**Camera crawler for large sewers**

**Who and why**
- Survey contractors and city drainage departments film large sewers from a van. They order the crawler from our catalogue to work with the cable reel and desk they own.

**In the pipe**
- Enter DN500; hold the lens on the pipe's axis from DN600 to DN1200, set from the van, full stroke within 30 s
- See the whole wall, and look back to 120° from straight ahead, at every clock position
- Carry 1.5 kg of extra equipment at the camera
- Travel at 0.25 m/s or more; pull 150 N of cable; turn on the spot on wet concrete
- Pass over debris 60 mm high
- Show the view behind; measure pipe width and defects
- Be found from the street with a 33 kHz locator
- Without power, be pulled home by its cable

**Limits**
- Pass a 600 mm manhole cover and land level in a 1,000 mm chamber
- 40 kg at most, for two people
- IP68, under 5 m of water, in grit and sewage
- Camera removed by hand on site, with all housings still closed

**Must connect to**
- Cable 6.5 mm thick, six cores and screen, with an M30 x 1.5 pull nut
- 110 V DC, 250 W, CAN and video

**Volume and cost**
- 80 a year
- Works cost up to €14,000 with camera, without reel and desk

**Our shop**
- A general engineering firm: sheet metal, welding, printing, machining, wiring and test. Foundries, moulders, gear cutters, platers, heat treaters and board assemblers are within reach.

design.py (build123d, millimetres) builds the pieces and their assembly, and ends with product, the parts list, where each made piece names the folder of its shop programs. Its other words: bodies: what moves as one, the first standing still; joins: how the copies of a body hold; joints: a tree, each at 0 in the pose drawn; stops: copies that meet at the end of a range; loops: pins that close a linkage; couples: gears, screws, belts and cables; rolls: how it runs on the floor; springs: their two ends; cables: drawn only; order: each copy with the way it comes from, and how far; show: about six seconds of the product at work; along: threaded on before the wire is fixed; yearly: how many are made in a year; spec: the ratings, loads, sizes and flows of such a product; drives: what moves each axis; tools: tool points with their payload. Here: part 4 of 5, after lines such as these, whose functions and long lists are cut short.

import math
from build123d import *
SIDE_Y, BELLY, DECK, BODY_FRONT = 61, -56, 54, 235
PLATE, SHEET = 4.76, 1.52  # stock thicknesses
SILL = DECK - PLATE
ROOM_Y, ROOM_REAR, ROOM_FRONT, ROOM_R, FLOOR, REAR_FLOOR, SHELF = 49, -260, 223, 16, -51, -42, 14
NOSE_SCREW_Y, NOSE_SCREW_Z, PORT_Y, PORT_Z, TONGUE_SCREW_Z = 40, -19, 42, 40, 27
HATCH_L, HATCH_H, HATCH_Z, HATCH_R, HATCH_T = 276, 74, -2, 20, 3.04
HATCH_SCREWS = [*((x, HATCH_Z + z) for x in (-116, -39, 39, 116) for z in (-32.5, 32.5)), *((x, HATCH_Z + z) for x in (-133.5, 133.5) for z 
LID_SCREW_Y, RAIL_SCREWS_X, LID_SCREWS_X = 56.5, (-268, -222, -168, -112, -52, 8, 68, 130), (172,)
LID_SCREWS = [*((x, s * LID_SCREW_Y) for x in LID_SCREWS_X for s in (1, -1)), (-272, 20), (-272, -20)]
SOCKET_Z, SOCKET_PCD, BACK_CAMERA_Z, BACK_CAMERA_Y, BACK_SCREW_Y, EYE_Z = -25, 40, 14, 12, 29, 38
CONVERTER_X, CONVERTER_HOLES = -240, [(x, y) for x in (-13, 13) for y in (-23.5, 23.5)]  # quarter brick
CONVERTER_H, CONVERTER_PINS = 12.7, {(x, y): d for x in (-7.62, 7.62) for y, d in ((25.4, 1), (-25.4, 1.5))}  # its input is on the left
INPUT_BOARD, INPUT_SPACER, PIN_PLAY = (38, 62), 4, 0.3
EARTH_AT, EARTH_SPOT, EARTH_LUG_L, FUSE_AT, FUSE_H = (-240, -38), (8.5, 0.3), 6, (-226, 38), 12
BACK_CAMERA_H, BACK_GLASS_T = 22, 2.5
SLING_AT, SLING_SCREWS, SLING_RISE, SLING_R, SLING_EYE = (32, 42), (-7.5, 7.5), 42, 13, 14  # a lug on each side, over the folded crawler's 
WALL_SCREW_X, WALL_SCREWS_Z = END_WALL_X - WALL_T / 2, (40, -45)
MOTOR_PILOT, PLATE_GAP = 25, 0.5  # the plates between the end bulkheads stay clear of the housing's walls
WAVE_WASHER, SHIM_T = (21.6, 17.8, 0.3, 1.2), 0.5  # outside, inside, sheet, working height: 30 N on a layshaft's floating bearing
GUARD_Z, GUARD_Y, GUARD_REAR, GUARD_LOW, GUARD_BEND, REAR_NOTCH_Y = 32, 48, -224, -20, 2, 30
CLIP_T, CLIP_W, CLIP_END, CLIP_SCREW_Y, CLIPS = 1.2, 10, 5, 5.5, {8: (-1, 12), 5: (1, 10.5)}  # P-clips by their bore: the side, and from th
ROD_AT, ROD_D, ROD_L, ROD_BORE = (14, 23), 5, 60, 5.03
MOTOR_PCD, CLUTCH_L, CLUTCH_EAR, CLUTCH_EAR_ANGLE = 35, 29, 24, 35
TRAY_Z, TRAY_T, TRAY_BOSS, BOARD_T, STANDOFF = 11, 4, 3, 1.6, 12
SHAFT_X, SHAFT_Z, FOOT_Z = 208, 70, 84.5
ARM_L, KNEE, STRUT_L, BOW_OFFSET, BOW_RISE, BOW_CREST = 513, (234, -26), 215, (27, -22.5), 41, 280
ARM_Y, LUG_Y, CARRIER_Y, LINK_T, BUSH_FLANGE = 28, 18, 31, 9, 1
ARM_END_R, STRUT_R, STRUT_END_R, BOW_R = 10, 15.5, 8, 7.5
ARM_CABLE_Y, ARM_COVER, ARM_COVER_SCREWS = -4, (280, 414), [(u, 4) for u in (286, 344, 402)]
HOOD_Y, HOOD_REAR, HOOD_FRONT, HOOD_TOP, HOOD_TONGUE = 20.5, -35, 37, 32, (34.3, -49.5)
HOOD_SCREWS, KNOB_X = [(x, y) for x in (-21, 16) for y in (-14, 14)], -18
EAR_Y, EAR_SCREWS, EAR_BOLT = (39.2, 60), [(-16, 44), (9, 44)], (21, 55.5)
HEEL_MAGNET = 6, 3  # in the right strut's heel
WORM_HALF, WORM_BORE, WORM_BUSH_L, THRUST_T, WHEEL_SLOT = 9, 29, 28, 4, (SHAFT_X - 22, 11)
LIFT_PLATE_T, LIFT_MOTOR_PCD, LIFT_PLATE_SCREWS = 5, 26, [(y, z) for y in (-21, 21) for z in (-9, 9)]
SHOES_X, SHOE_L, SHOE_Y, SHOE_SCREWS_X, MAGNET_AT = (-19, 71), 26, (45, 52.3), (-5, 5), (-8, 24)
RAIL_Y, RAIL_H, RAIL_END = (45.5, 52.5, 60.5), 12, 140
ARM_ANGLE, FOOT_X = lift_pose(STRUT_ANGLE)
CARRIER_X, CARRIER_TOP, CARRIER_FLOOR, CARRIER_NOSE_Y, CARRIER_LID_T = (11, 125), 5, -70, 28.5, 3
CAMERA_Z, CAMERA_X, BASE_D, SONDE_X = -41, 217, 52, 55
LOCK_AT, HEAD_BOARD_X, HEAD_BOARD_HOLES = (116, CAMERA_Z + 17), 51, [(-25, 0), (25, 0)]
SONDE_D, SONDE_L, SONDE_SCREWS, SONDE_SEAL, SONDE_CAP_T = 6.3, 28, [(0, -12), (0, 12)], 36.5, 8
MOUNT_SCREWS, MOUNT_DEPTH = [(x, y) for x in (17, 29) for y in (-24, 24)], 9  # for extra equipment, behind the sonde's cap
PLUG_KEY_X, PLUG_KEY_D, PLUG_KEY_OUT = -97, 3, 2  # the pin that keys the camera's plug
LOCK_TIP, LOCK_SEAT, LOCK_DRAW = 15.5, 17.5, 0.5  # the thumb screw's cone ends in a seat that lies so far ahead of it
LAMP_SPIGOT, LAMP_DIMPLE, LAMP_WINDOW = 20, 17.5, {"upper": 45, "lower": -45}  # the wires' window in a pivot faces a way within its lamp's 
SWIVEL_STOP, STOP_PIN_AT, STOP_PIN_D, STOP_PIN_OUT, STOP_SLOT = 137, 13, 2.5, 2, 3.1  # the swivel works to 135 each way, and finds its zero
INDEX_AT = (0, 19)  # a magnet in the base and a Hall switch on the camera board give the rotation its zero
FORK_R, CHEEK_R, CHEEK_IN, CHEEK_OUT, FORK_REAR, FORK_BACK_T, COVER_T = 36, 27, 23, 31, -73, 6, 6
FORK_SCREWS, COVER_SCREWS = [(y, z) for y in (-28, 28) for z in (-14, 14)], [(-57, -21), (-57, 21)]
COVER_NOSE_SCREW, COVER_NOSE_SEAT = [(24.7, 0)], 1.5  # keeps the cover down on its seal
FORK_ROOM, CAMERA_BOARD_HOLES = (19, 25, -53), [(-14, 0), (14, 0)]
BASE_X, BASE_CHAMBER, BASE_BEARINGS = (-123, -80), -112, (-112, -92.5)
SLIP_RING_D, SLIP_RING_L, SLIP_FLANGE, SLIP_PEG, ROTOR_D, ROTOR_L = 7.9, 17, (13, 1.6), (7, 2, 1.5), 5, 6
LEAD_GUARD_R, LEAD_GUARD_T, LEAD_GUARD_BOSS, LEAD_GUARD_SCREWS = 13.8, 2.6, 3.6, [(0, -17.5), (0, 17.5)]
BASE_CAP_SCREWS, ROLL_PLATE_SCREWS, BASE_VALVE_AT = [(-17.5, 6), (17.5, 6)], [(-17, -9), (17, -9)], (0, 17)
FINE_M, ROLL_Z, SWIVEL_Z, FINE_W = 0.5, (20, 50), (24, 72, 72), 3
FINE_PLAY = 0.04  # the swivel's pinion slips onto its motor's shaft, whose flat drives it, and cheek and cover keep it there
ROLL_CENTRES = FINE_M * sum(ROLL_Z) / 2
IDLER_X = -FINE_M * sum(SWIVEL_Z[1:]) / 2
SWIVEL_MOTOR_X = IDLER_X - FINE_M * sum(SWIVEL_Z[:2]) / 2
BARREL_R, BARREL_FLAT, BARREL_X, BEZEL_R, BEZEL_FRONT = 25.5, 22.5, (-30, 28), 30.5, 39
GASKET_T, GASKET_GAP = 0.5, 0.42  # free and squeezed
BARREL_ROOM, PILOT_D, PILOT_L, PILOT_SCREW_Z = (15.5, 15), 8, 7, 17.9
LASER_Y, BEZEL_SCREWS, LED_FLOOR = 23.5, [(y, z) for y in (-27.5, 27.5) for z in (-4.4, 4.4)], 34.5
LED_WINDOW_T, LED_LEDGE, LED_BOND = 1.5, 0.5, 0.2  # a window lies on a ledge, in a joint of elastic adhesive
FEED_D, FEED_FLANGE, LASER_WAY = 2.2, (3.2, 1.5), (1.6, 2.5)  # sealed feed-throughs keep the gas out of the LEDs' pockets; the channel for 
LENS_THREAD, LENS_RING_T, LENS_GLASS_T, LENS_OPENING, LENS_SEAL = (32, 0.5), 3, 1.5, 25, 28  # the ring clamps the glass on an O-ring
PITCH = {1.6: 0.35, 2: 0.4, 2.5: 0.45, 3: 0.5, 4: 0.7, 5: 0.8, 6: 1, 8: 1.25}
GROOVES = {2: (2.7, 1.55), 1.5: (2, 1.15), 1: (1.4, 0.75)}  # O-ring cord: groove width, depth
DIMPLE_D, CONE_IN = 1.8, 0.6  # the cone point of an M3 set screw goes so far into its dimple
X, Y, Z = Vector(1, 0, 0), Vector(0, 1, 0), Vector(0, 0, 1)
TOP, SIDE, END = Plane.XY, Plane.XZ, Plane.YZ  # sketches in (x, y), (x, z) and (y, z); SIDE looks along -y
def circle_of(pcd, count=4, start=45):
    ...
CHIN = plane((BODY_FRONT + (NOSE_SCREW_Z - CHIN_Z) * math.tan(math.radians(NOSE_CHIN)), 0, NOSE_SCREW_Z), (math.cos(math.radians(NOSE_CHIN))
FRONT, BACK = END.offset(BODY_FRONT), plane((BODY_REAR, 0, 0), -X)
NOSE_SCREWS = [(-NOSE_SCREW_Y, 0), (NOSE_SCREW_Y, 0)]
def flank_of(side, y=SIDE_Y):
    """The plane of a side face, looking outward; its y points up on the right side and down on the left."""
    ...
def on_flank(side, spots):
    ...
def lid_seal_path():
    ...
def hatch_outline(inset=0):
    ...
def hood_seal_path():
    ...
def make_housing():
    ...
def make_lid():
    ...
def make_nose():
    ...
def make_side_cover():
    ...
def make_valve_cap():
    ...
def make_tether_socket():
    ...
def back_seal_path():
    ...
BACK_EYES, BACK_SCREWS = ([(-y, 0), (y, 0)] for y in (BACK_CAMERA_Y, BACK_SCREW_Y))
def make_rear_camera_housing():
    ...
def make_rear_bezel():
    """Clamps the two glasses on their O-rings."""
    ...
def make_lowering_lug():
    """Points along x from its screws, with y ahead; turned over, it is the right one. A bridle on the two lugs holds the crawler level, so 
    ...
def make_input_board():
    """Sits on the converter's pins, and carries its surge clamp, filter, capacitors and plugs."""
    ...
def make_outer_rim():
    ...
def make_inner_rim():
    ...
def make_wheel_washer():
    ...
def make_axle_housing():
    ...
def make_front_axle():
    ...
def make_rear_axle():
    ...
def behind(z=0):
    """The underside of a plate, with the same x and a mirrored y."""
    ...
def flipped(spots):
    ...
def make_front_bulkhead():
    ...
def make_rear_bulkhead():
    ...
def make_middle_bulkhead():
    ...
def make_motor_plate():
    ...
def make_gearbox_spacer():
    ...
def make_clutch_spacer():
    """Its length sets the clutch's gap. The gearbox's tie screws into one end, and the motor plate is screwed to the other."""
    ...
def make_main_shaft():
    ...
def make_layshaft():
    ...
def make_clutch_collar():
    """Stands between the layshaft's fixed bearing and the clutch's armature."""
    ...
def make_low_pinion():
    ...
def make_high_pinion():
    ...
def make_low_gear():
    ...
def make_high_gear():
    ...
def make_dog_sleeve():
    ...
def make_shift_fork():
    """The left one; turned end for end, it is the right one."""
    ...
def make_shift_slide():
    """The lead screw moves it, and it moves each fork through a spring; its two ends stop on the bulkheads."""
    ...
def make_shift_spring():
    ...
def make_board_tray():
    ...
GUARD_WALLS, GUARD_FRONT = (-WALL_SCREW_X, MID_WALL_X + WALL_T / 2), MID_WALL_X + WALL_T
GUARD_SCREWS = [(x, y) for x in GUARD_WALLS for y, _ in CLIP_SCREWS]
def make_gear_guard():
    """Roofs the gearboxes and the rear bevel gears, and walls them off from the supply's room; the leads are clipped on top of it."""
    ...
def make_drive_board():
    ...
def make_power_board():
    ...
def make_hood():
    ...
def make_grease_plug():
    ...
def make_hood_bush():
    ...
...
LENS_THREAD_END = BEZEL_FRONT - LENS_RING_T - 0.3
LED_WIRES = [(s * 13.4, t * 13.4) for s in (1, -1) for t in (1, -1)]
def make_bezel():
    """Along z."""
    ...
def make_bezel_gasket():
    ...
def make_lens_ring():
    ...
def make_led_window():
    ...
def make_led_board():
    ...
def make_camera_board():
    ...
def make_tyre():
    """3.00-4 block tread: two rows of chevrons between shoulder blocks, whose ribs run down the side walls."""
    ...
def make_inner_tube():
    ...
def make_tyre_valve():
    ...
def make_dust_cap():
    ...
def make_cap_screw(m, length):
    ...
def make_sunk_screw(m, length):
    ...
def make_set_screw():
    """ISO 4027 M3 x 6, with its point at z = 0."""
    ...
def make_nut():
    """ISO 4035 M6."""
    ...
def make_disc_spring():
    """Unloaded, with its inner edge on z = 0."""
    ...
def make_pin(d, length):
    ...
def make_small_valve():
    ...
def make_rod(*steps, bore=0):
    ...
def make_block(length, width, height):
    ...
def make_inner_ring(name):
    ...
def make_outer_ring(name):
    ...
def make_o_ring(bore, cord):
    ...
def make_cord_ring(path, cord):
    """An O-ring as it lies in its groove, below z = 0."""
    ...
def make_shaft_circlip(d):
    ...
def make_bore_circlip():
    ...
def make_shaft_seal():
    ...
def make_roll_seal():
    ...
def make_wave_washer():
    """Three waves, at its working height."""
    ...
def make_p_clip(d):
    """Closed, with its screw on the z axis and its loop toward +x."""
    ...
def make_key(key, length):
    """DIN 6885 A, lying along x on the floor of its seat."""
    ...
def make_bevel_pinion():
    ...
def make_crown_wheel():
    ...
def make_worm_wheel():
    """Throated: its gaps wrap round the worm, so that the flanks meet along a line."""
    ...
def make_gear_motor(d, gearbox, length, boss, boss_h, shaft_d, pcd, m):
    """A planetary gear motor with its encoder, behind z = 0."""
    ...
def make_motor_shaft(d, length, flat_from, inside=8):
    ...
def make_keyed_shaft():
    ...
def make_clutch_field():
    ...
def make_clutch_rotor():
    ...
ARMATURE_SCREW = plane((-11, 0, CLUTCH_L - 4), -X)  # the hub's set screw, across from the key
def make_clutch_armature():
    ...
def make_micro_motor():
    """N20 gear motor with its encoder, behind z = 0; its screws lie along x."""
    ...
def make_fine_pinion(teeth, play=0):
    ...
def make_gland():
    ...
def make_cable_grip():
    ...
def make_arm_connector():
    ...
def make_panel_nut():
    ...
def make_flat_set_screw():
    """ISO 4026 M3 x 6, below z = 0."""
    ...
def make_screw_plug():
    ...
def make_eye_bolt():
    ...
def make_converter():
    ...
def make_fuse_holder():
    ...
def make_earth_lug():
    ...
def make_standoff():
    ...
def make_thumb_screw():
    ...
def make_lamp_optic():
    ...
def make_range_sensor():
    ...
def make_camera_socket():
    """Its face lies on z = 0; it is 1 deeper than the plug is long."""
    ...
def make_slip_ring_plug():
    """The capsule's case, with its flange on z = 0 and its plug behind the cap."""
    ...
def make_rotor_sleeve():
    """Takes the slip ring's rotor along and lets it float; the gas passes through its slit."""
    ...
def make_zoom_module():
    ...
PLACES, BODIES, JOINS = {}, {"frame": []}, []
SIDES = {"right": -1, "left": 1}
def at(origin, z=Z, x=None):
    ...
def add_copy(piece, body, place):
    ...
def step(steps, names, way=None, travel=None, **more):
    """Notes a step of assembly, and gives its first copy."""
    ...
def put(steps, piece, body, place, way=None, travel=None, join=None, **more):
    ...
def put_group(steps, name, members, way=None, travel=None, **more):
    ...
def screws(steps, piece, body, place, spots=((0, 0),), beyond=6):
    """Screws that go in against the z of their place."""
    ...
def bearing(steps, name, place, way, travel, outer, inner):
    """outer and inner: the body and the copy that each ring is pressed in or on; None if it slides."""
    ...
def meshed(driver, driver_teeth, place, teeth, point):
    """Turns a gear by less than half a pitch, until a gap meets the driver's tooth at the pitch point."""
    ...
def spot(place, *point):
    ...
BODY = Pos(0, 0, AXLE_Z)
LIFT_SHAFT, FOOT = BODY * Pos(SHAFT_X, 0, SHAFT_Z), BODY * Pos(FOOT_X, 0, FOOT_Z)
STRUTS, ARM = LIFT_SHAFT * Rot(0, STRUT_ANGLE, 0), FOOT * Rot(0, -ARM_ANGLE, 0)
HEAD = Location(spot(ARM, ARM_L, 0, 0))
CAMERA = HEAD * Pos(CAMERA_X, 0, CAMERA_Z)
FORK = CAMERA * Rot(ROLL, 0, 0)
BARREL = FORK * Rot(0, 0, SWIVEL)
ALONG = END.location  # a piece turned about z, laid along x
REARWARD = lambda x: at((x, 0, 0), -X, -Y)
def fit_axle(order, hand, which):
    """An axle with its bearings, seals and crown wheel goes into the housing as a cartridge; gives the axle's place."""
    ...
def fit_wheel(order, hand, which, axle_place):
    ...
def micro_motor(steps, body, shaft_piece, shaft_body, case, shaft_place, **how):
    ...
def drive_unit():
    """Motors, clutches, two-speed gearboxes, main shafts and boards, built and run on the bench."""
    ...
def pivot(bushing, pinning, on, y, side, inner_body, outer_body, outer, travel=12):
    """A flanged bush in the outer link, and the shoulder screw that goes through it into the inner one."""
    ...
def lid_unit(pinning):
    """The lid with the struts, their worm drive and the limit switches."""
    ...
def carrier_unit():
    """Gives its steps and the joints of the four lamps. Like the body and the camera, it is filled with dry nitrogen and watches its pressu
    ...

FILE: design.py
def close_barrel(steps):
    """The bezel goes on last, over the trunnions' set screws."""
    parts, body, face = [], "barrel", BARREL * ALONG
    ahead = Plane(face).z_dir
    put(steps, "Bezel gasket", body, face * Pos(0, 0, BARREL_X[1] + (GASKET_GAP - GASKET_T) / 2), ahead, 10)
    bezel = put(parts, "Bezel", body, face)
    for wire in LED_WIRES:
        put(parts, "LED feed-through", body, face * Pos(*wire, BEZEL_BACK), -ahead, 10, (bezel, "glue"))
    put(parts, "O-ring 27x1", body, face * Pos(0, 0, LENS_SEAT + 0.5 - GROOVES[1][1]), ahead, 8)
    put(parts, "Camera window", body, face * Pos(0, 0, LENS_SEAT), ahead, 8)
    put(parts, "Lens ring", body, face * Pos(0, 0, BEZEL_FRONT - LENS_RING_T), ahead, 8)
    for half in (face, face * Rot(0, 0, 180)):
        put(parts, "LED board", body, half * Pos(0, 0, LED_FLOOR), ahead, 8, (bezel, "glue"))
        put(parts, "LED window", body, half * Pos(0, 0, BEZEL_FRONT - LED_WINDOW_T), ahead, 8, (bezel, "glue"))
        put(parts, "Laser", body, half * Pos(LASER_Y, 0, BEZEL_FRONT - 8.5), ahead, 12, (bezel, "glue"))
    put_group(steps, "bezel", parts, ahead, 10)
    for y, z in BEZEL_SCREWS:
        way_in = [list(ahead * -13), list(Plane(face).x_dir * math.copysign(30, y))]
        put(steps, "Cap screw M2x10", body, face * behind(BARREL_X[1] - 5).location * Pos(y, z), path=way_in)


def camera_unit():
    steps, barrel_steps, base_steps, motor_steps = [], [], [], []
    fixed, rolling, up = CAMERA * ALONG, FORK * ALONG, Plane(FORK).z_dir
    fork = put(steps, "Fork", "fork", FORK)
    put(steps, "Fork lead sleeve", "fork", FORK * Pos(SWIVEL_MOTOR_X, 0, -CHEEK_OUT), -up, 10, (fork, "press"))
    put(steps, "Pin 2.5x6", "fork", FORK * Pos(STOP_PIN_AT, 0, CHEEK_OUT + STOP_PIN_OUT - 6), up, 8, (fork, "press"))
    idler = meshed(BARREL, SWIVEL_Z[2], FORK * Pos(IDLER_X, 0, FINE_GEAR_Z), SWIVEL_Z[1], spot(FORK, IDLER_X / 2, 0, FINE_GEAR_Z))
    pinion = meshed(idler, SWIVEL_Z[1], FORK * Pos(SWIVEL_MOTOR_X, 0, FINE_GEAR_Z), SWIVEL_Z[0], spot(FORK, SWIVEL_MOTOR_X + FINE_M * SWIVEL_Z[0] / 2, 0, FINE_GEAR_Z))
    motor = FORK * at((SWIVEL_MOTOR_X, 0, FORK_ROOM[1]), Z, Y)
    micro_motor(steps, "fork", "Swivel motor shaft", "swivel pinion", motor, pinion * Pos(0, 0, FORK_ROOM[1] - FINE_GEAR_Z), path=[list(up * -10), [-25, 0, 0]])
    screws(steps, "Cap screw M1.6x4", "fork", motor * Pos(0, 0, 2.5), [(-4.5, 0), (4.5, 0)])
    put(steps, "Swivel pinion", "swivel pinion", pinion, up, 6)
    put(barrel_steps, "Zoom module", "barrel", BARREL, Plane(BARREL).x_dir, 60, (put(barrel_steps, "Barrel", "barrel", BARREL), "glue"))
    put_group(steps, "barrel", barrel_steps, X, 75)
    for over, piece in ((Rot(), "Swivel gear"), (Rot(180, 0, 0), "Trunnion")):
        cheek = FORK * over
        out, outside = Plane(cheek).z_dir, cheek * Pos(0, 0, CHEEK_OUT)
        put(steps, "O-ring 10x1.5", "fork", outside * Pos(0, 0, -6.25), out, 10)
        bearing(steps, "6800", outside * Pos(0, 0, -5), out, 10, ("fork", fork), ("barrel", f"{piece}-1"))
        parts = []
        trunnion = put(parts, piece, "barrel", BARREL * over)
        put(parts, "O-ring 6.5x1", "barrel", BARREL * over * Pos(0, 0, sum(PILOT_RING) / 2), -out, 10)
        put_group(steps, piece.lower(), parts, out, 20)
        screws(steps, "Set screw M3x6", "barrel", BARREL * over * at((PILOT_D / 2 - CONE_IN, 0, PILOT_SCREW_Z), X), beyond=22)
        if piece == "Swivel gear":
            put(steps, "Swivel idler", "swivel idler", idler, out, 8)
        else:
            put(steps, "Trunnion liner", "barrel", BARREL * over * Pos(0, 0, 14), out, 24, (trunnion, "press"))
        put(steps, "Idler post", "fork", outside * Pos(IDLER_X, 0), out, 14, (fork, "press"))
        put(steps, "Cheek seal", "fork", outside, out, 8)
        put(steps, "O-ring 4x1", "fork", outside * Pos(IDLER_X, 0, 3.8 + GROOVES[1][1] / 2), out, 8)
        put(steps, "Cheek cover", "fork", outside, out, 8)
        screws(steps, "Cap screw M2x5", "fork", outside * Pos(0, 0, COVER_NOSE_SEAT), COVER_NOSE_SCREW)
        screws(steps, "Cap screw M2.5x6", "fork", outside * Pos(0, 0, COVER_T - 3.5), COVER_SCREWS)
        put(steps, "Cheek cap", "fork", outside * Pos(IDLER_X, 0, COVER_T), out, 8)
        screws(steps, "Sunk screw M3x10", "fork", outside * Pos(IDLER_X, 0, COVER_T + 2.4))
    close_barrel(steps)
    base = put(base_steps, "Camera base", "carrier", fixed)
    put(base_steps, "Pin 3x8", "carrier", fixed * at((0, BASE_D / 2 + PLUG_KEY_OUT - 8, PLUG_KEY_X), Y), Z, 10, (base, "press"))
    put(base_steps, "Magnet", "carrier", fixed * Pos(*INDEX_AT, BASE_X[1] - 3.25), X, 6, (base, "glue"))
    bearing(base_steps, "6801", fixed * Pos(0, 0, BASE_BEARINGS[1]), X, 20, ("carrier", base), ("fork", "Fork back-1"))
    for over in (180, 0):  # one lip holds the gas in and one the water and grit out, with grease between them
        put(base_steps, "Roll seal", "carrier", fixed * Pos(0, 0, ROLL_SEALS_X) * Rot(over, 0, 0), X, 12, (base, "press"))
    # A tube through the empty rear seat backs the front bearing's inner ring; then the bare plate stands on the anvil for the rear bearing and the gear
    back = put(base_steps, "Fork back", "fork", rolling, X, 45)
    bearing(base_steps, "6801", fixed * Pos(0, 0, BASE_BEARINGS[0]), -X, 20, ("carrier", base), ("fork", back))
    plate = CAMERA * REARWARD(BASE_CHAMBER)
    pinion = meshed(rolling, ROLL_Z[1], CAMERA * at((ROLL_GEAR_X + FINE_W, 0, -ROLL_CENTRES), -X), ROLL_Z[0], spot(CAMERA, ROLL_GEAR_X, 0, -FINE_M * ROLL_Z[1] / 2))
    put(motor_steps, "Roll motor plate", "carrier", plate)
    roll_shaft = micro_motor(motor_steps, "carrier", "Roll motor shaft", "roll pinion", plate * Pos(0, -ROLL_CENTRES), at(spot(plate, 0, -ROLL_CENTRES, 0), -X, Plane(pinion).x_dir), way=X, travel=10)
    screws(motor_steps, "Sunk screw M1.6x3", "carrier", plate * Pos(0, -ROLL_CENTRES, SHEET), [(-4.5, 0), (4.5, 0)])
    put(motor_steps, "Roll pinion", "roll pinion", pinion, -X, 6, (roll_shaft, "press"))
    put_group(base_steps, "roll motor", motor_steps, -X, 45)
    screws(base_steps, "Cap screw M2x5", "carrier", plate * Pos(0, 0, SHEET), ROLL_PLATE_SCREWS)
    put(base_steps, "Roll gear", "fork", rolling, -X, 15, (back, "press"))
    for y, z in CAMERA_BOARD_HOLES:
        put(base_steps, "Board spacer", "fork", rolling * Pos(y, z, FORK_REAR), X, 5)
    put(base_steps, "Camera board", "fork", rolling * Pos(0, 0, FORK_REAR + 1.5), X, 5)
    screws(base_steps, "Cap screw M2x5", "fork", rolling * Pos(0, 0, FORK_REAR + 2.5), CAMERA_BOARD_HOLES)
    parts, inner, outer = [], fixed * LEAD_TURN * Pos(0, 0, CAP_X), fixed * behind(BASE_X[0]).location
    rotor = rolling * Pos(0, 0, CAP_X + SLIP_RING_L + 0.05)
    put(parts, "Base cap", "carrier", fixed)
    put(parts, "O-ring 46x1", "carrier", fixed * Pos(0, 0, sum(CAP_RING) / 2), X, 6)
    screws(parts, "Small fill valve", "carrier", outer, flipped([BASE_VALVE_AT]))
    put(parts, "O-ring 8x1", "carrier", inner * Pos(0, 0, -GROOVES[1][1] / 2), X, 6)
    ring = step(parts, [add_copy("Slip ring rotor", "fork", rotor), add_copy("Slip ring plug", "carrier", inner)], X, 12)
    put(parts, "Lead guard", "carrier", inner, X, 28)
    screws(parts, "Sealing screw M2x6", "carrier", inner * behind(BASE_X[0] - CAP_X).location, LEAD_GUARD_SCREWS)
    put(parts, "Rotor sleeve", "fork", rotor, X, 10, (ring, "press"))
    put_group(base_steps, "base cap", parts, -X, 30)
    screws(base_steps, "Sealing screw M2x16", "carrier", outer, flipped(BASE_CAP_SCREWS))
    put(base_steps, "O-ring 18x1.5", "carrier", fixed * Pos(0, 0, BASE_X[0] + GROOVES[1.5][1] - 0.75), -X, 8)
    put(steps, "Fork seal", "fork", FORK * REARWARD(FORK_REAR), -X, 6)
    put_group(steps, "camera base", base_steps, -X, 12)
    screws(steps, "Sunk screw M2.5x12", "fork", rolling * behind(FORK_BACK_X).location, FORK_SCREWS)
    return steps


def assemble():
    """Gives the order of assembly and the joints of the four lamps."""
    order, pinning, axles = [], [], {}
    housing, back, top = put(order, "Housing", "frame", BODY), BODY * BACK.location, BODY * Pos(0, 0, DECK)
    converter = BODY * Pos(CONVERTER_X, 0, REAR_FLOOR)
    parts, board = [], converter * Pos(0, 0, CONVERTER_H + INPUT_SPACER)
    put(parts, "Converter", "frame", converter)
    for hole in CONVERTER_HOLES:
        put(parts, "Input board spacer", "frame", converter * Pos(*hole, CONVERTER_H), Z, 8)
    put(parts, "Input board", "frame", board, Z, 8)
    put_group(order, "supply", parts, Z, 100)
    screws(order, "Cap screw M3x25", "frame", board * Pos(0, 0, BOARD_T), CONVERTER_HOLES)
    earth = BODY * Pos(*EARTH_AT, REAR_FLOOR - EARTH_SPOT[1])
    put(order, "Earth lock washer", "frame", earth, Z, 100)
    put(order, "Earth lug", "frame", earth * Pos(0, 0, 0.4), Z, 100)
    screws(order, "Cap screw M3x8", "frame", earth * Pos(0, 0, 1.2))
    fuse = BODY * Pos(*FUSE_AT, REAR_FLOOR)
    put(order, "Fuse holder", "frame", fuse, Z, 100)
    screws(order, "Cap screw M3x8", "frame", fuse * Pos(0, 0, 2))
    socket, parts = back * Pos(0, -SOCKET_Z), []
    put(parts, "Tether insert", "frame", socket * Pos(0, 0, 4), -X, 30, (put(parts, "Tether socket", "frame", socket), "glue"))
    put(parts, "O-ring 20x2", "frame", socket * Pos(0, 0, -4.65), X, 10)
    put_group(order, "tether socket", parts, -X, 15)
    screws(order, "Cap screw M5x18", "frame", socket * Pos(0, 0, 7), circle_of(SOCKET_PCD))
    screws(order, "Lowering eye", "frame", back * Pos(0, -EYE_Z))  # before the rear camera, which is in the way of its ring
    eyes, parts = back * Pos(0, -BACK_CAMERA_Z), []
    case = put(parts, "Rear camera housing", "frame", eyes)
    for piece, y in (("Rear camera", BACK_CAMERA_Y), ("Rear lamp", -BACK_CAMERA_Y)):
        put(parts, piece, "frame", eyes * Pos(y, 0, 7), -X, 20, (case, "glue"))
        put(parts, "O-ring 16x1.5", "frame", eyes * Pos(y, 0, BACK_CAMERA_H - BACK_GLASS_T - GROOVES[1.5][1] / 2), -X, 8)
        put(parts, "Rear window", "frame", eyes * Pos(y, 0, BACK_CAMERA_H - BACK_GLASS_T), -X, 8)
    put(parts, "Rear bezel", "frame", eyes * Pos(0, 0, BACK_CAMERA_H), -X, 8)
    put(parts, "Rear camera seal", "frame", eyes * behind().location, X, 5)
    put_group(order, "rear camera", parts, -X, 35)
    screws(order, "Cap screw M4x35", "frame", eyes * Pos(0, 0, BACK_CAMERA_H + PLATE), BACK_SCREWS)
    for hand in SIDES:
        axles[hand, "rear"] = fit_axle(order, hand, "rear")
    put_group(order, "drive unit", drive_unit(), path=[[10, 0, 0], [0, 0, 115]])
    for hand, side in SIDES.items():
        screws(order, "Sealing screw M4x20", "frame", BODY * flank_of(side).location, on_flank(side, [(a * WALL_SCREW_X, z) for a in (1, -1) for z in WALL_SCREWS_Z]))
        axles[hand, "front"] = fit_axle(order, hand, "front")
        seat = BODY * at((0, side * (SIDE_Y - HATCH_T), HATCH_Z), side * Y)
        put(order, "Side cover seal", "frame", seat, side * Y, 8)
        put(order, "Side cover", "frame", seat, side * Y, 8)
        screws(order, "Sunk screw M3x8", "frame", BODY * flank_of(side).location, on_flank(side, HATCH_SCREWS))
        lug = BODY * at((SLING_AT[0], side * SIDE_Y, SLING_AT[1]), side * Y, Z)
        put(order, "Lowering lug", "frame", lug if side > 0 else lug * behind(PLATE).location, side * Y, 8)
        screws(order, "Cap screw M5x12", "frame", lug * Pos(0, 0, PLATE), [(0, y) for y in SLING_SCREWS])
    guard = BODY * Pos(0, 0, GUARD_Z)
    put(order, "Gear guard", "frame", guard, Z, 80)
    for d, (side, _) in CLIPS.items():
        for x in GUARD_WALLS:
            put(order, f"P-clip {d}", "frame", guard * at((x, side * CLIP_SCREW_Y, SHEET), Z, side * Y), Z, 25)
    screws(order, "Cap screw M4x10", "frame", guard * Pos(0, 0, SHEET + 2 * CLIP_T), GUARD_SCREWS)
    front = BODY * FRONT.location
    screws(order, "Fill valve", "frame", front * Pos(-PORT_Y, PORT_Z, -7))
    put(order, "Nose", "frame", BODY, CHIN.z_dir, 50)
    screws(order, "Black sunk screw M5x16", "frame", BODY * CHIN.location * Pos(0, 0, 9), NOSE_SCREWS)
    for piece, y in (("Valve cap", -PORT_Y), ("Screw plug", PORT_Y)):
        put(order, "Sealing ring", "frame", front * Pos(y, PORT_Z), X, 20)
        screws(order, piece, "frame", front * Pos(y, PORT_Z, 1.5) * Rot(0, 0, 90))
    put(order, "Lid seal", "frame", BODY * Pos(0, 0, SILL), Z, 10)
    put_group(order, "lid", lid_unit(pinning), Z, 50)
    screws(order, "Sunk screw M4x12", "frame", top, LID_SCREWS)
    screws(order, "Cap screw M3x20", "frame", LIFT_SHAFT * Pos(0, 0, -6.5), [(EAR_BOLT[0], s * EAR_BOLT[1]) for s in (1, -1)])
    screws(order, "Sunk screw M3x8", "frame", BODY * ALONG * Pos(0, TONGUE_SCREW_Z, SHAFT_X + HOOD_FRONT))
    parts = []
    put(parts, "Magnet", "carriage", FOOT * Pos(*MAGNET_AT, SLIDE_Z + 0.7), -Z, 8, (put(parts, "Carriage", "carriage", FOOT), "glue"))
    for side in SIDES.values():
        for middle in SHOES_X:
            shoe = FOOT * at((middle, side * SHOE_Y[0], SHOE_Z), side * Y)
            put(parts, "Shoe", "carriage", shoe, side * Y, 10)
            screws(parts, "Sunk screw M3x12", "carriage", shoe * Pos(0, 0, SHOE_Y[1] - SHOE_Y[0] - 1), [(x, 0) for x in SHOE_SCREWS_X])
    put_group(order, "carriage", parts, Z, 20)
    parts, head_pins, cover = [], [], ARM * behind(-ARM_END_R).location
    arm = put(parts, "Arm", "arm", ARM)
    for u in ARM_GRIPS:
        put(parts, "Arm cable grip", "arm", ARM * Pos(u, ARM_CABLE_Y, CHANNEL_Z), Plane(cover).z_dir, 12)
    put(parts, "Arm cover", "arm", cover, Plane(cover).z_dir, 35)
    screws(parts, "Sunk screw M3x8", "arm", cover * Pos(0, 0, SHEET + 0.66), flipped(ARM_COVER_SCREWS))
    for side in SIDES.values():
        pivot(parts, pinning, FOOT, LUG_Y, side, "carriage", "arm", arm)
        pivot(parts, head_pins, HEAD, LUG_Y, side, "carrier", "arm", arm)
    put_group(order, "arm", parts, Z, 40)
    order += pinning
    parts, lamps = carrier_unit()
    put_group(order, "carrier", parts, X, 45)
    order += head_pins
    for hand, side in SIDES.items():
        parts, pins, offset = [], [], Pos(BOW_OFFSET[0], 0, BOW_OFFSET[1])
        bow = put(parts, "Bow", f"{hand} bow", FOOT * offset * Rot(0, -ARM_ANGLE, 0) * SIDE.offset(-side * (CARRIER_Y + BUSH_FLANGE + LINK_T / 2) - LINK_T / 2).location)
        pivot(parts, pins, FOOT * offset, CARRIER_Y, side, "carriage", f"{hand} bow", bow)
        pivot(parts, pins, HEAD * offset, CARRIER_Y, side, "carrier", f"{hand} bow", bow)
        put_group(order, f"{hand} bow", parts, side * Y, 35)
        order += pins
        rail = lambda height, t: top * Pos(0, side * LID_SCREW_Y, height + t * (side < 0)) * Rot(180 * (side < 0), 0, 0)
        put(order, "Rail", "frame", rail(0, RAIL_H), Z, 30)
        put(order, "Rail strip", "frame", rail(RAIL_H, PLATE), Z, 20)
        screws(order, "Cap screw M4x30", "frame", top * Pos(0, side * LID_SCREW_Y, RAIL_H + PLATE), [(x, 0) for x in RAIL_SCREWS_X])
    put_group(order, "camera", camera_unit(), X, 45)
    screws(order, "Thumb screw", "carrier", HEAD * at((LOCK_AT[0], LOCK_TIP + 15, LOCK_AT[1]), Y))
    for (hand, which), place in axles.items():
        fit_wheel(order, hand, which, place)
    return order, lamps


ORDER, LAMP_JOINTS = assemble()


def copies(piece, solid):
    return [place * solid for place in PLACES[piece]]


if __name__ == "__main__":
    assembly = Compound(children=[
        *copies("Housing", make_housing()),  # Housing
        *copies("Lid", make_lid()),  # Lid
        *copies("Nose", make_nose()),  # Nose
        *copies("Side cover", make_side_cover()),  # Side cover
        *copies("Valve cap", make_valve_cap()),  # Valve cap
        *copies("Tether socket", make_tether_socket()),  # Tether socket
        *copies("Rear camera housing", make_rear_camera_housing()),  # Rear camera housing
        *copies("Outer rim", make_outer_rim()),  # Outer rim
        *copies("Inner rim", make_inner_rim()),  # Inner rim
        *copies("Wheel washer", make_wheel_washer()),  # Wheel washer
        *copies("Axle housing", make_axle_housing()),  # Axle housing
        *copies("Front axle", make_front_axle()),  # Front axle
        *copies("Rear axle", make_rear_axle()),  # Rear axle

        *copies("Front bulkhead", make_front_bulkhead()),  # Front bulkhead
        *copies("Rear bulkhead", make_rear_bulkhead()),  # Rear bulkhead
        *copies("Middle bulkhead", make_middle_bulkhead()),  # Middle bulkhead
        *copies("Motor plate", make_motor_plate()),  # Motor plate
        *copies("Gearbox spacer", make_gearbox_spacer()),  # Gearbox spacer
        *copies("Clutch spacer", make_clutch_spacer()),  # Clutch spacer
        *copies("Main shaft", make_main_shaft()),  # Main shaft
        *copies("Layshaft", make_layshaft()),  # Layshaft
        *copies("Low pinion", make_low_pinion()),  # Low pinion
        *copies("High pinion", make_high_pinion()),  # High pinion
        *copies("Low gear", make_low_gear()),  # Low gear
        *copies("High gear", make_high_gear()),  # High gear
        *copies("Dog sleeve", make_dog_sleeve()),  # Dog sleeve
        *copies("Shift fork", make_shift_fork()),  # Shift fork
        *copies("Shift slide", make_shift_slide()),  # Shift slide
        *copies("Shift spring", make_shift_spring()),  # Shift spring
        *copies("Board tray", make_board_tray()),  # Board tray
        *copies("Drive board", make_drive_board()),  # Drive board
        *copies("Power board", make_power_board()),  # Power board
        *copies("Hood", make_hood()),  # Hood
        *copies("Grease plug", make_grease_plug()),  # Grease plug
        *copies("Hood bush", make_hood_bush()),  # Hood bush
        *copies("Left ear", make_left_ear()),  # Left ear
        *copies("Right ear", make_right_ear()),  # Right ear
        *copies("Lift shaft", make_lift_shaft()),  # Lift shaft
        *copies("Worm", make_worm()),  # Worm
        *copies("Worm block", make_worm_block()),  # Worm block
        *copies("Worm bush", make_worm_bush()),  # Worm bush
        *copies("Lift motor plate", make_lift_motor_plate()),  # Lift motor plate
        *copies("Left strut", make_left_strut()),  # Left strut
        *copies("Right strut", make_right_strut()),  # Right strut
        *copies("Strut cover", make_strut_cover()),  # Strut cover
        *copies("Arm", make_arm()),  # Arm
        *copies("Arm cover", make_arm_cover()),  # Arm cover
        *copies("Bow", make_bow()),  # Bow
        *copies("Pivot screw", make_pivot_screw()),  # Pivot screw
        *copies("Carriage", make_carriage()),  # Carriage
        *copies("Shoe", make_shoe()),  # Shoe
        *copies("Rail", make_rail()),  # Rail
        *copies("Rail strip", make_rail_strip()),  # Rail strip
        *copies("Carrier", make_carrier()),  # Carrier
        *copies("Carrier lid", make_carrier_lid()),  # Carrier lid
        *copies("Flood bezel", make_flood_bezel()),  # Flood bezel
        *copies("Rangefinder housing", make_rangefinder_housing()),  # Rangefinder housing
        *copies("Rangefinder plate", make_rangefinder_plate()),  # Rangefinder plate
        *copies("Transmitter cap", make_transmitter_cap()),  # Transmitter cap
        *copies("Lamp body", make_lamp_body()),  # Lamp body
        *copies("Lamp bezel", make_lamp_bezel()),  # Lamp bezel
        *copies("Lamp pivot", make_lamp_pivot()),  # Lamp pivot
        *copies("Lamp washer", make_lamp_washer()),  # Lamp washer
        *copies("Lamp board", make_lamp_board()),  # Lamp board
        *copies("Head board", make_head_board()),  # Head board
        *copies("Camera base", make_camera_base()),  # Camera base
        *copies("Base cap", make_base_cap()),  # Base cap
        *copies("Roll motor plate", make_roll_motor_plate()),  # Roll motor plate
        *copies("Roll gear", make_roll_gear()),  # Roll gear
        *copies("Fork back", make_fork_back()),  # Fork back
        *copies("Fork", make_fork()),  # Fork
        *copies("Cheek cover", make_cheek_cover()),  # Cheek cover
        *copies("Cheek cap", make_cheek_cap()),  # Cheek cap
        *copies("Idler post", make_idler_post()),  # Idler post
        *copies("Swivel idler", make_swivel_idler()),  # Swivel idler
        *copies("Swivel gear", make_swivel_gear()),  # Swivel gear
        *copies("Trunnion", make_trunnion()),  # Trunnion
        *copies("Barrel", make_barrel()),  # Barrel
        *copies("Bezel", make_bezel()),  # Bezel
        *copies("Bezel gasket", make_bezel_gasket()),  # Bezel gasket
        *copies("Lens ring", make_lens_ring()),  # Lens ring
        *copies("LED window", make_led_window()),  # LED window
        *copies("LED board", make_led_board()),  # LED board
        *copies("Camera board", make_camera_board()),  # Camera board
        *copies("Lead guard", make_lead_guard()),  # Lead guard
        *copies("Clutch collar", make_clutch_collar()),  # Clutch collar
        *copies("Gear guard", make_gear_guard()),  # Gear guard
        *copies("Input board", make_input_board()),  # Input board
        *copies("Rear bezel", make_rear_bezel()),  # Rear bezel
        *copies("Lowering lug", make_lowering_lug()),  # Lowering lug
        *copies("Tyre", make_tyre()),  # Tyre
        *copies("Inner tube", make_inner_tube()),  # Inner tube
        *copies("Tyre valve", make_tyre_valve()),  # Tyre valve
        *copies("Dust cap", make_dust_cap()),  # Dust cap
        *copies("Shaft seal", make_shaft_seal()),  # Shaft seal
        *copies("Roll seal", make_roll_seal()),  # Roll seal
        *copies("Wave washer", make_wave_washer()),  # Wave washer
        *copies("Shim ring", make_rod((21, 0, SHIM_T), bore=15)),  # Shim ring
        *copies("Bore circlip 42", make_bore_circlip()),  # Bore circlip 42
        *copies("Circlip 15", make_shaft_circlip(15)),  # Circlip 15
        *copies("Circlip 10", make_shaft_circlip(10)),  # Circlip 10
        *copies("Bevel pinion", make_bevel_pinion()),  # Bevel pinion
        *copies("Crown wheel", make_crown_wheel()),  # Crown wheel
        *copies("Worm wheel", make_worm_wheel()),  # Worm wheel
        *copies("Drive motor", make_gear_motor(42, 50, 131, MOTOR_PILOT, 2.5, 8, MOTOR_PCD, 4)),  # Drive motor
        *copies("Drive motor shaft", make_motor_shaft(8, 22, 6)),  # Drive motor shaft
        *copies("Clutch field", make_clutch_field()),  # Clutch field
        *copies("Clutch rotor", make_clutch_rotor()),  # Clutch rotor
        *copies("Clutch armature", make_clutch_armature()),  # Clutch armature
        *copies("Shift motor case", make_micro_motor()),  # Shift motor case
        *copies("Shift motor shaft", make_rod((3, -4, 10), (4, 10, 54))),  # Shift motor shaft
        *copies("Fork rod", make_pin(ROD_D, ROD_L)),  # Fork rod
        *copies("Standoff", make_standoff()),  # Standoff
        *copies("Converter", make_converter()),  # Converter
        *copies("Input board spacer", make_rod((5, 0, INPUT_SPACER), bore=3.2)),  # Input board spacer
        *copies("P-clip 8", make_p_clip(8)),  # P-clip 8
        *copies("P-clip 5", make_p_clip(5)),  # P-clip 5
        *copies("Tether insert", make_rod((19.9, 0, 18))),  # Tether insert
        *copies("Rear camera", make_rod((14.9, 0, 11.5))),  # Rear camera
        *copies("Rear lamp", make_rod((14.9, 0, 10))),  # Rear lamp
        *copies("Floor lamp", make_rod((14.9, 0, 10))),  # Floor lamp
        *copies("Rear window", make_rod((18.9, 0, BACK_GLASS_T))),  # Rear window
        *copies("Lowering eye", make_eye_bolt()),  # Lowering eye
        *copies("Fill valve", make_rod((10, -7, 0), bore=3)),  # Fill valve
        *copies("Small fill valve", make_small_valve()),  # Small fill valve
        *copies("Sealing ring", make_rod((13.5, 0, 1.5), bore=10.1)),  # Sealing ring
        *copies("Bonded seal", make_rod((11, 0, 1), bore=6.7)),  # Bonded seal
        *copies("Screw plug", make_screw_plug()),  # Screw plug
        *copies("Fuse holder", make_fuse_holder()),  # Fuse holder
        *copies("Earth lug", make_earth_lug()),  # Earth lug
        *copies("Earth lock washer", make_rod((6, 0, 0.4), bore=3.2)),  # Earth lock washer
        *copies("Limit switch", make_block(19, 6, 3)),  # Limit switch
        *copies("Magnet", make_rod((8, 0, 3))),  # Magnet
        *copies("Heel magnet", make_rod((HEEL_MAGNET[0], 0, HEEL_MAGNET[1]))),  # Heel magnet
        *copies("Arm connector", make_arm_connector()),  # Arm connector
        *copies("Panel nut M12", make_panel_nut()),  # Panel nut M12
        *copies("Cable gland", make_gland()),  # Cable gland
        *copies("Lift motor", make_gear_motor(32, 37, 105, 16, 1.5, 8, LIFT_MOTOR_PCD, 3)),  # Lift motor
        *copies("Lift motor shaft", make_keyed_shaft()),  # Lift motor shaft
        *copies("Worm nose bush", make_rod((10.04, 0, 6), bore=8.03)),  # Worm nose bush
        *copies("Thrust bearing cage", make_rod((21, 0, THRUST_T - 1), bore=8)),  # Thrust bearing cage
        *copies("Thrust bearing washer", make_rod((21, THRUST_T - 1, THRUST_T), bore=8.1)),  # Thrust bearing washer
        *copies("Pivot bush", make_rod((10, -LINK_T, 0), (15, 0, BUSH_FLANGE), bore=8.03)),  # Pivot bush
        *copies("Ear bush", make_rod((12, -9, 0), (18, 0, BUSH_FLANGE), bore=10.03)),  # Ear bush
        *copies("Camera socket", make_camera_socket()),  # Camera socket
        *copies("Transmitter coil", make_block(SONDE_L, SONDE_D, SONDE_D)),  # Transmitter coil
        *copies("Rangefinder", make_range_sensor()),  # Rangefinder
        *copies("Lamp optic", make_lamp_optic()),  # Lamp optic
        *copies("Lamp glass", make_rod((38.7, 0, 2))),  # Lamp glass
        *copies("Disc spring", make_disc_spring()),  # Disc spring
        *copies("Thumb screw", make_thumb_screw()),  # Thumb screw
        *copies("Roll motor case", make_micro_motor()),  # Roll motor case
        *copies("Roll motor shaft", make_motor_shaft(3, 5, 1.5, 4)),  # Roll motor shaft
        *copies("Roll pinion", make_fine_pinion(ROLL_Z[0])),  # Roll pinion
        *copies("Swivel motor case", make_micro_motor()),  # Swivel motor case
        *copies("Swivel motor shaft", make_motor_shaft(3, 9.4, 1.5, 4)),  # Swivel motor shaft
        *copies("Swivel pinion", make_fine_pinion(SWIVEL_Z[0], FINE_PLAY)),  # Swivel pinion
        *copies("Slip ring rotor", make_rod((ROTOR_D, 0, ROTOR_L))),  # Slip ring rotor
        *copies("Slip ring plug", make_slip_ring_plug()),  # Slip ring plug
        *copies("Rotor sleeve", make_rotor_sleeve()),  # Rotor sleeve
        *copies("Board spacer", make_rod((4, 0, 1.5), bore=2.2)),  # Board spacer
        *copies("Zoom module", make_zoom_module()),  # Zoom module
        *copies("Camera window", make_rod((31, 0, LENS_GLASS_T))),  # Camera window
        *copies("Laser", make_rod((6.4, 0, 7.8))),  # Laser
        *copies("Fork lead sleeve", make_rod((7.1, 0, 6), bore=4.5)),  # Fork lead sleeve
        *copies("LED feed-through", make_rod((FEED_FLANGE[0] - 0.1, 0, FEED_FLANGE[1]), (FEED_D - 0.05, FEED_FLANGE[1], 6), bore=0.8)),  # LED feed-through
        *copies("Rangefinder lead sleeve", make_rod((5.6, 0, 2), bore=3)),  # Rangefinder lead sleeve
        *copies("Sonde lead sleeve", make_rod((5.6, 0, 6), bore=3)),  # Sonde lead sleeve
        *copies("Floor lamp lead sleeve", make_rod((4.1, 0, 4), bore=2.4)),  # Floor lamp lead sleeve
        *copies("Trunnion liner", make_rod((4.6, 0, 16.5), bore=3.2)),  # Trunnion liner
        *copies("Lamp pivot liner", make_rod((3.5, 0, LAMP_SPIGOT + 10), bore=2.4)),  # Lamp pivot liner
        *copies("Lamp lead grip", make_rod((4.3, 0, 6), bore=1)),  # Lamp lead grip
        *copies("Arm cable grip", make_cable_grip()),  # Arm cable grip
        *copies("Lid seal", make_cord_ring(lid_seal_path(), 2)),  # Lid seal
        *copies("Side cover seal", make_cord_ring(hatch_outline(10), 2)),  # Side cover seal
        *copies("Hood seal", make_cord_ring(hood_seal_path(), 1.5)),  # Hood seal
        *copies("Rear camera seal", make_cord_ring(back_seal_path(), 1.5)),  # Rear camera seal
        *copies("Carrier seal", make_cord_ring(carrier_seal_path(), 1.5)),  # Carrier seal
        *copies("Fork seal", make_cord_ring(fork_seal_path(), 1.5)),  # Fork seal
        *copies("Cheek seal", make_cord_ring(cheek_seal_path(), 1.5)),  # Cheek seal
        *copies("Bearing 6004 inner ring", make_inner_ring("6004")),  # Bearing 6004 inner ring
        *copies("Bearing 6004 outer ring", make_outer_ring("6004")),  # Bearing 6004 outer ring
        *copies("Bearing 6800 inner ring", make_inner_ring("6800")),  # Bearing 6800 inner ring
        *copies("Bearing 6800 outer ring", make_outer_ring("6800")),  # Bearing 6800 outer ring
        *copies("Bearing 6801 inner ring", make_inner_ring("6801")),  # Bearing 6801 inner ring
        *copies("Bearing 6801 outer ring", make_outer_ring("6801")),  # Bearing 6801 outer ring
        *copies("Bearing 6900 inner ring", make_inner_ring("6900")),  # Bearing 6900 inner ring
        *copies("Bearing 6900 outer ring", make_outer_ring("6900")),  # Bearing 6900 outer ring
        *copies("Bearing 6901 inner ring", make_inner_ring("6901")),  # Bearing 6901 inner ring
        *copies("Bearing 6901 outer ring", make_outer_ring("6901")),  # Bearing 6901 outer ring
        *copies("Black cap screw M5x16", make_cap_screw(5, 16)),  # Black cap screw M5x16
        *copies("Black sunk screw M5x16", make_sunk_screw(5, 16)),  # Black sunk screw M5x16
        *copies("Cap screw M1.6x4", make_cap_screw(1.6, 4)),  # Cap screw M1.6x4
        *copies("Cap screw M2x5", make_cap_screw(2, 5)),  # Cap screw M2x5
        *copies("Cap screw M2x10", make_cap_screw(2, 10)),  # Cap screw M2x10
        *copies("Cap screw M2.5x6", make_cap_screw(2.5, 6)),  # Cap screw M2.5x6
        *copies("Cap screw M3x6", make_cap_screw(3, 6)),  # Cap screw M3x6
        *copies("Cap screw M3x8", make_cap_screw(3, 8)),  # Cap screw M3x8
        *copies("Cap screw M3x20", make_cap_screw(3, 20)),  # Cap screw M3x20
        *copies("Cap screw M3x25", make_cap_screw(3, 25)),  # Cap screw M3x25
        *copies("Cap screw M4x10", make_cap_screw(4, 10)),  # Cap screw M4x10
        *copies("Cap screw M4x30", make_cap_screw(4, 30)),  # Cap screw M4x30
        *copies("Cap screw M4x35", make_cap_screw(4, 35)),  # Cap screw M4x35
        *copies("Cap screw M5x12", make_cap_screw(5, 12)),  # Cap screw M5x12
        *copies("Cap screw M5x18", make_cap_screw(5, 18)),  # Cap screw M5x18
        *copies("Cap screw M5x80", make_cap_screw(5, 80)),  # Cap screw M5x80
        *copies("Key 3x3x10", make_key(3, 10)),  # Key 3x3x10
        *copies("Key 5x5x20", make_key(5, 20)),  # Key 5x5x20
        *copies("Key 6x6x20", make_key(6, 20)),  # Key 6x6x20
        *copies("O-ring 4x1", make_o_ring(4, 1)),  # O-ring 4x1
        *copies("O-ring 6x1.5", make_o_ring(6, 1.5)),  # O-ring 6x1.5
        *copies("O-ring 6.5x1", make_o_ring(6.5, 1)),  # O-ring 6.5x1
        *copies("O-ring 8x1", make_o_ring(8, 1)),  # O-ring 8x1
        *copies("O-ring 8x1.5", make_o_ring(8, 1.5)),  # O-ring 8x1.5
        *copies("O-ring 10x1.5", make_o_ring(10, 1.5)),  # O-ring 10x1.5
        *copies("O-ring 12x1.5", make_o_ring(12, 1.5)),  # O-ring 12x1.5
        *copies("O-ring 16x1.5", make_o_ring(16, 1.5)),  # O-ring 16x1.5
        *copies("O-ring 18x1.5", make_o_ring(18, 1.5)),  # O-ring 18x1.5
        *copies("O-ring 20x2", make_o_ring(20, 2)),  # O-ring 20x2
        *copies("O-ring 27x1", make_o_ring(27, 1)),  # O-ring 27x1
        *copies("O-ring 35x1.5", make_o_ring(35, 1.5)),  # O-ring 35x1.5
        *copies("O-ring 46x1", make_o_ring(46, 1)),  # O-ring 46x1
        *copies("O-ring 60x2", make_o_ring(60, 2)),  # O-ring 60x2
        *copies("Pin 2.5x6", make_pin(STOP_PIN_D, 6)),  # Pin 2.5x6
        *copies("Pin 3x8", make_pin(PLUG_KEY_D, 8)),  # Pin 3x8
        *copies("Sealing screw M2x6", make_sunk_screw(2, 6)),  # Sealing screw M2x6
        *copies("Sealing screw M2x16", make_sunk_screw(2, 16)),  # Sealing screw M2x16
        *copies("Sealing screw M4x12", make_sunk_screw(4, 12)),  # Sealing screw M4x12
        *copies("Sealing screw M4x16", make_sunk_screw(4, 16)),  # Sealing screw M4x16
        *copies("Sealing screw M4x20", make_sunk_screw(4, 20)),  # Sealing screw M4x20
        *copies("Set screw M3x6", make_set_screw()),  # Set screw M3x6
        *copies("Flat set screw M3x6", make_flat_set_screw()),  # Flat set screw M3x6
        *copies("Sunk screw M1.6x3", make_sunk_screw(1.6, 3)),  # Sunk screw M1.6x3
        *copies("Sunk screw M2x6", make_sunk_screw(2, 6)),  # Sunk screw M2x6
        *copies("Sunk screw M2.5x6", make_sunk_screw(2.5, 6)),  # Sunk screw M2.5x6
        *copies("Sunk screw M2.5x12", make_sunk_screw(2.5, 12)),  # Sunk screw M2.5x12
        *copies("Sunk screw M2.5x20", make_sunk_screw(2.5, 20)),  # Sunk screw M2.5x20
        *copies("Sunk screw M3x8", make_sunk_screw(3, 8)),  # Sunk screw M3x8
        *copies("Sunk screw M3x10", make_sunk_screw(3, 10)),  # Sunk screw M3x10
        *copies("Sunk screw M3x12", make_sunk_screw(3, 12)),  # Sunk screw M3x12
        *copies("Sunk screw M4x12", make_sunk_screw(4, 12)),  # Sunk screw M4x12
        *copies("Sunk screw M4x14", make_sunk_screw(4, 14)),  # Sunk screw M4x14
        *copies("Sunk screw M6x16", make_sunk_screw(6, 16)),  # Sunk screw M6x16
        *copies("Thin nut M6", make_nut()),  # Thin nut M6
    ])

# ================================================================ product
AL, STAINLESS, TURNED, ALLOY, BRONZE, POM = "aluminium 6061-T6", "stainless steel 304", "stainless steel 303", "alloy steel 42CrMo4", "phosphor bronze", "acetal (POM)"
CASE, A4 = "case-hardening steel 16MnCr5", "stainless steel 316"
TEMPERED = "stainless steel 420"
BRIGHT, DARK, BLACK, STEEL, RUBBER, PCB = "aluminium", "dark grey anodised", "black anodised", "stainless steel", "black rubber", "green plastic"
BLACK_A4 = "blackened stainless steel"
TYRE = "pneumatic block-tread tyre 3.00-4, 260 x 85, with tube and bent valve"
DRIVE_MOTOR = "planetary gear motor 42 mm, 24 V, 60 rpm, 5 N m, 2.5 A, encoder"
LIFT_MOTOR = "planetary gear motor 32 mm, 24 V, 16 rpm, 4.5 N m, 1 A, encoder, keyed 8 mm shaft"
SHIFT_MOTOR = "micro metal gear motor N20, 24 V, 300 rpm, encoder, with M4 lead screw"
ROLL_MOTOR = "micro metal gear motor N20, 12 V, 15 rpm, 0.15 N m, slip clutch, encoder, short shaft"
SWIVEL_MOTOR = "micro metal gear motor N20, 12 V, 15 rpm, 0.15 N m, slip clutch, encoder"
CLUTCH = "electromagnetic tooth clutch 40 mm, 24 V 6 W, 10 N m"
SLIP_RING = "slip ring capsule 8 mm, 6 ways, with flange and keyed and sealed plug, 12 ways, 60 V 1 A"
THRUST_BEARING = "needle thrust bearing AXK 0821 with two washers AS 0821, 8 x 21 x 4"
LED_MODULE = "LED module with lens, sealed, 15 mm, white, with its driver, 12 V 1.2 W"


def thread(male, d, pitch, start, end):
    point = lambda p: list(p) if isinstance(p, tuple) else [0, 0, p]
    return {"male": male, "d": d, "pitch": pitch, "from": point(start), "to": point(end)}


def face_threads(spots, m, depth):
    return [thread(False, m, PITCH[m], (x, y, 0), (x, y, -depth)) for x, y in spots]


def pivot_threads(y, x, z, depth=9.5):
    return [thread(False, 6, 1, (x, s * y, z), (x, s * (y - depth), z)) for s in (1, -1)]


def made(name, material, finish, threads=None):
    return {"folder": name.lower().replace(" ", "_"), "material": material, "finish": finish, **({"threads": threads} if threads else {})}


def bought(name, material, finish, grams, **more):
    return {"bought": name, "material": material, "finish": finish, "grams": grams, **more}


def sealing_screw(m, length):
    name = f"countersunk sealing screw M{m} x {length}, ISO 10642 head with an NBR O-ring under it, stainless"
    return bought(name, "stainless steel", STEEL, round(0.006 * m**2 * (length + 3), 1), threads=[thread(True, m, PITCH[m], -length, -0.62 * m)])


def cord_ring(path, cord):
    length = path().outer_wire().length
    return bought(f"O-ring {length / math.pi - cord:.0f} x {cord}, NBR 70", "rubber NBR", RUBBER, round(length * cord**2 / 1000, 1))


MICRO_THREADS = face_threads([(-4.5, 0), (4.5, 0)], 1.6, 2)
CARRIER_THREADS = [*pivot_threads(LUG_Y, 0, 0), *pivot_threads(CARRIER_Y, *BOW_OFFSET),
                   *(thread(False, 4, PITCH[4], (x, y, CARRIER_TOP), (x, y, CARRIER_TOP - MOUNT_DEPTH)) for x, y in MOUNT_SCREWS)]
PIECES = {
    "Housing": made("Housing", AL, DARK),
    "Lid": made("Lid", STAINLESS, STEEL),
    "Nose": made("Nose", AL, BRIGHT),
    "Side cover": made("Side cover", AL, DARK),
    "Valve cap": made("Valve cap", TURNED, STEEL, [thread(True, 10, 1, -7, -2)]),
    "Tether socket": made("Tether socket", TURNED, STEEL),
    "Rear camera housing": made("Rear camera housing", AL, BRIGHT),
    "Outer rim": made("Outer rim", AL, BLACK),
    "Inner rim": made("Inner rim", AL, BLACK),
    "Wheel washer": made("Wheel washer", TURNED, STEEL),
    "Axle housing": made("Axle housing", AL, DARK),
    "Front axle": made("Front axle", TEMPERED, STEEL),
    "Rear axle": made("Rear axle", TEMPERED, STEEL),
    "Front bulkhead": made("Front bulkhead", AL, BRIGHT),
    "Rear bulkhead": made("Rear bulkhead", AL, BRIGHT),
    "Middle bulkhead": made("Middle bulkhead", AL, BRIGHT),
    "Motor plate": made("Motor plate", AL, BRIGHT),
    "Gearbox spacer": made("Gearbox spacer", TURNED, STEEL),
    "Clutch spacer": made("Clutch spacer", TURNED, STEEL),
    "Main shaft": made("Main shaft", ALLOY, "steel"),
    "Layshaft": made("Layshaft", ALLOY, "steel"),
    "Low pinion": made("Low pinion", CASE, "steel"),
    "High pinion": made("High pinion", CASE, "steel"),
    "Low gear": made("Low gear", CASE, "steel"),
    "High gear": made("High gear", CASE, "steel"),
    "Dog sleeve": made("Dog sleeve", CASE, "steel"),
    "Shift fork": made("Shift fork", BRONZE, "bronze"),
    "Shift slide": made("Shift slide", BRONZE, "bronze"),
    "Shift spring": made("Shift spring", "spring steel", "steel"),
    "Board tray": made("Board tray", "PA6", "white plastic"),
    "Drive board": made("Drive board", "FR4", PCB),
    "Power board": made("Power board", "FR4", PCB),
    "Hood": made("Hood", AL, BRIGHT, [thread(False, 6, 1, (KNOB_X, 0, HOOD_TOP), (KNOB_X, 0, HOOD_TOP - 5.5))]),
    "Grease plug": made("Grease plug", AL, BLACK, [thread(True, 6, 1, -7.5, -1.5)]),
    "Hood bush": made("Hood bush", BRONZE, "bronze"),
    "Left ear": made("Left ear", AL, BRIGHT),
    "Right ear": made("Right ear", AL, BRIGHT),
    "Lift shaft": made("Lift shaft", TEMPERED, STEEL),
    "Worm": made("Worm", ALLOY, "steel"),
    "Worm block": made("Worm block", AL, BRIGHT),
    "Worm bush": made("Worm bush", BRONZE, "bronze"),
    "Lift motor plate": made("Lift motor plate", AL, BRIGHT),
    "Left strut": made("Left strut", AL, BLACK),
    "Right strut": made("Right strut", AL, BLACK),
    "Strut cover": made("Strut cover", AL, DARK),
    "Arm": made("Arm", AL, BLACK, pivot_threads(ARM_Y, *KNEE, 16)),
    "Arm cover": made("Arm cover", AL, DARK),
    "Bow": made("Bow", STAINLESS, STEEL),
    "Pivot screw": made("Pivot screw", TEMPERED, STEEL, [thread(True, 6, 1, -8, -1.5)]),
    "Carriage": made("Carriage", AL, BLACK, pivot_threads(LUG_Y, 0, 0) + pivot_threads(CARRIER_Y, *BOW_OFFSET)),
    "Shoe": made("Shoe", POM, "black plastic"),
    "Rail": made("Rail", AL, BLACK),
    "Rail strip": made("Rail strip", STAINLESS, STEEL),
    "Carrier": made("Carrier", AL, BRIGHT, CARRIER_THREADS),
    "Carrier lid": made("Carrier lid", AL, BRIGHT),
    "Flood bezel": made("Flood bezel", AL, BRIGHT),
    "Rangefinder housing": made("Rangefinder housing", AL, BRIGHT),
    "Rangefinder plate": made("Rangefinder plate", AL, BLACK),
    "Transmitter cap": made("Transmitter cap", "PA6", "black plastic"),
    "Lamp body": made("Lamp body", AL, DARK, [thread(True, 40, 1, 42.5, LAMP_RIM)]),
    "Lamp bezel": made("Lamp bezel", TURNED, STEEL, [thread(False, 40, 1, 41, 48.5)]),
    "Lamp pivot": made("Lamp pivot", TEMPERED, STEEL, [thread(True, 6, 1, LAMP_OFF + 1.9, LAMP_PIN_L)]),
    "Lamp washer": made("Lamp washer", STAINLESS, STEEL),
    "Lamp board": made("Lamp board", "FR4", "white plastic"),
    "Head board": made("Head board", "FR4", PCB),
    "Camera base": made("Camera base", AL, BLACK),
    "Base cap": made("Base cap", AL, BLACK),
    "Roll motor plate": made("Roll motor plate", STAINLESS, STEEL),
    "Roll gear": made("Roll gear", BRONZE, "bronze"),
    "Fork back": made("Fork back", A4, STEEL),
    "Fork": made("Fork", AL, BRIGHT),
    "Cheek cover": made("Cheek cover", AL, BRIGHT),
    "Cheek cap": made("Cheek cap", TURNED, STEEL),
    "Idler post": made("Idler post", TURNED, STEEL),
    "Swivel idler": made("Swivel idler", BRONZE, "bronze"),
    "Swivel gear": made("Swivel gear", TURNED, STEEL),
    "Trunnion": made("Trunnion", TURNED, STEEL),
    "Barrel": made("Barrel", AL, "grey anodised"),
    "Bezel": made("Bezel", TURNED, STEEL, [thread(False, *LENS_THREAD, BEZEL_FRONT, LENS_THREAD_END)]),
    "Bezel gasket": made("Bezel gasket", "rubber NBR", RUBBER),
    "Lens ring": made("Lens ring", AL, BLACK, [thread(True, *LENS_THREAD, 0, LENS_RING_T)]),
    "LED window": made("LED window", "acrylic", "clear"),
    "LED board": made("LED board", "FR4", "white plastic"),
    "Camera board": made("Camera board", "FR4", PCB),
    "Lead guard": made("Lead guard", AL, BRIGHT),
    "Clutch collar": made("Clutch collar", TURNED, STEEL),
    "Gear guard": made("Gear guard", "aluminium 5052-H32", BRIGHT),
    "Input board": made("Input board", "FR4", PCB),
    "Rear bezel": made("Rear bezel", STAINLESS, STEEL),
    "Lowering lug": made("Lowering lug", STAINLESS, STEEL),
    "Tyre": bought(TYRE, "rubber", RUBBER, 900),
    "Inner tube": bought(TYRE, "butyl rubber", RUBBER, 160, flexible=True),
    "Tyre valve": bought(TYRE, "brass", "brass", 16),
    "Dust cap": bought(TYRE, "brass", "chrome", 4),
    "Shaft seal": bought("rotary shaft seal 20 x 35 x 7, pressure type with dust lip, 10 bar, nbr, stainless spring", "rubber", RUBBER, 10),
    "Roll seal": bought("rotary shaft seal 15 x 21 x 3, low-friction pressure lip, 3 bar, nbr", "rubber", RUBBER, 1),
    "Wave washer": bought("wave spring washer for bearing 608, 21.6 x 17.8 x 0.3, 30 N", "spring steel", "steel", 0.28, flexible=True),
    "Shim ring": bought("shim ring 15 x 21 x 0.5, steel, DIN 988", "steel", "steel", 0.7),
    "Bore circlip 42": bought("bore circlip DIN 472 42 x 1.75, groove 44.5 x 1.85", "spring steel", "steel", 5, flexible=True),
    "Circlip 15": bought("shaft circlip DIN 471 15 x 1, groove 14.3 x 1.1", "spring steel", "steel", 0.7, flexible=True),
    "Circlip 10": bought("shaft circlip DIN 471 10 x 1, groove 9.6 x 1.1", "spring steel", "steel", 0.4, flexible=True),
    "Bevel pinion": bought("stock bevel gear, module 1.5, 16 teeth, hardened, hexagon bore 10", "steel C45", "steel", 22),
    "Crown wheel": bought("stock bevel gear, module 1.5, 40 teeth, hardened, hexagon bore 15", "steel C45", "steel", 150),
    "Worm wheel": bought("stock worm wheel, throated, module 2, 26 teeth, for a 24 mm right-hand worm of one start, CuSn12Ni, hexagon bore 19", BRONZE, "bronze", 245),
    "Drive motor": bought(DRIVE_MOTOR, "steel", "grey zinc steel", 720, threads=face_threads(circle_of(MOTOR_PCD), 4, 8)),
    "Drive motor shaft": bought(DRIVE_MOTOR, "steel C45", "steel", 12),
    "Clutch field": bought(CLUTCH, "steel", "blackened steel", 110),
    "Clutch rotor": bought(CLUTCH, "steel", "steel", 45),
    "Clutch armature": bought(CLUTCH, "steel", "steel", 60, threads=[thread(False, 3, 0.5, tuple(ARMATURE_SCREW.origin), tuple(ARMATURE_SCREW.offset(-6).origin))]),
    "Shift motor case": bought(SHIFT_MOTOR, "steel", "zinc steel", 10, threads=MICRO_THREADS),
    "Shift motor shaft": bought(SHIFT_MOTOR, "steel", "steel", 5, threads=[thread(True, 4, 0.7, 10, 54)]),
    "Fork rod": bought("dowel pin ISO 8734 5 x 60, hardened and ground", "bearing steel", "steel", 9.2),
    "Standoff": bought("hexagon standoff M3 x 12, male and female, brass", "brass", "brass", 2.5, threads=[thread(True, 3, 0.5, -6, 0), thread(False, 3, 0.5, STANDOFF, STANDOFF - 7)]),
    "Converter": bought("DC/DC converter module, quarter brick, 43 to 160 V in, 24 V 300 W out, with base plate", "aluminium", "black plastic", 70),
    "Input board spacer": bought("aluminium spacer 3.2 x 5 x 4", "aluminium", "aluminium", 0.2),
    "P-clip 8": bought("nylon P-clip 8 mm, 10 wide, M4, black", "PA6", "black plastic", 0.75, flexible=True),
    "P-clip 5": bought("nylon P-clip 5 mm, 10 wide, M4, black", "PA6", "black plastic", 0.6, flexible=True),
    "Tether insert": bought("sealed connector insert, 7 pins with a leading earth, keyed, 250 V 5 A", "PBT", "black plastic", 10),
    "Rear camera": bought("colour board camera with wide lens and balanced video, 15 mm, 12 V 0.6 W", "plastic", "black plastic", 5),
    "Rear lamp": bought(LED_MODULE, "acrylic", "white plastic", 4),
    "Floor lamp": bought(LED_MODULE, "acrylic", "white plastic", 4),
    "Rear window": bought("window, toughened glass, 19 x 2.5", "glass", "clear", 2),
    "Lowering eye": bought("eye bolt DIN580 M8, 140 kg, stainless A4", "stainless steel", STEEL, 55, threads=[thread(True, 8, 1.25, -13, 0)]),
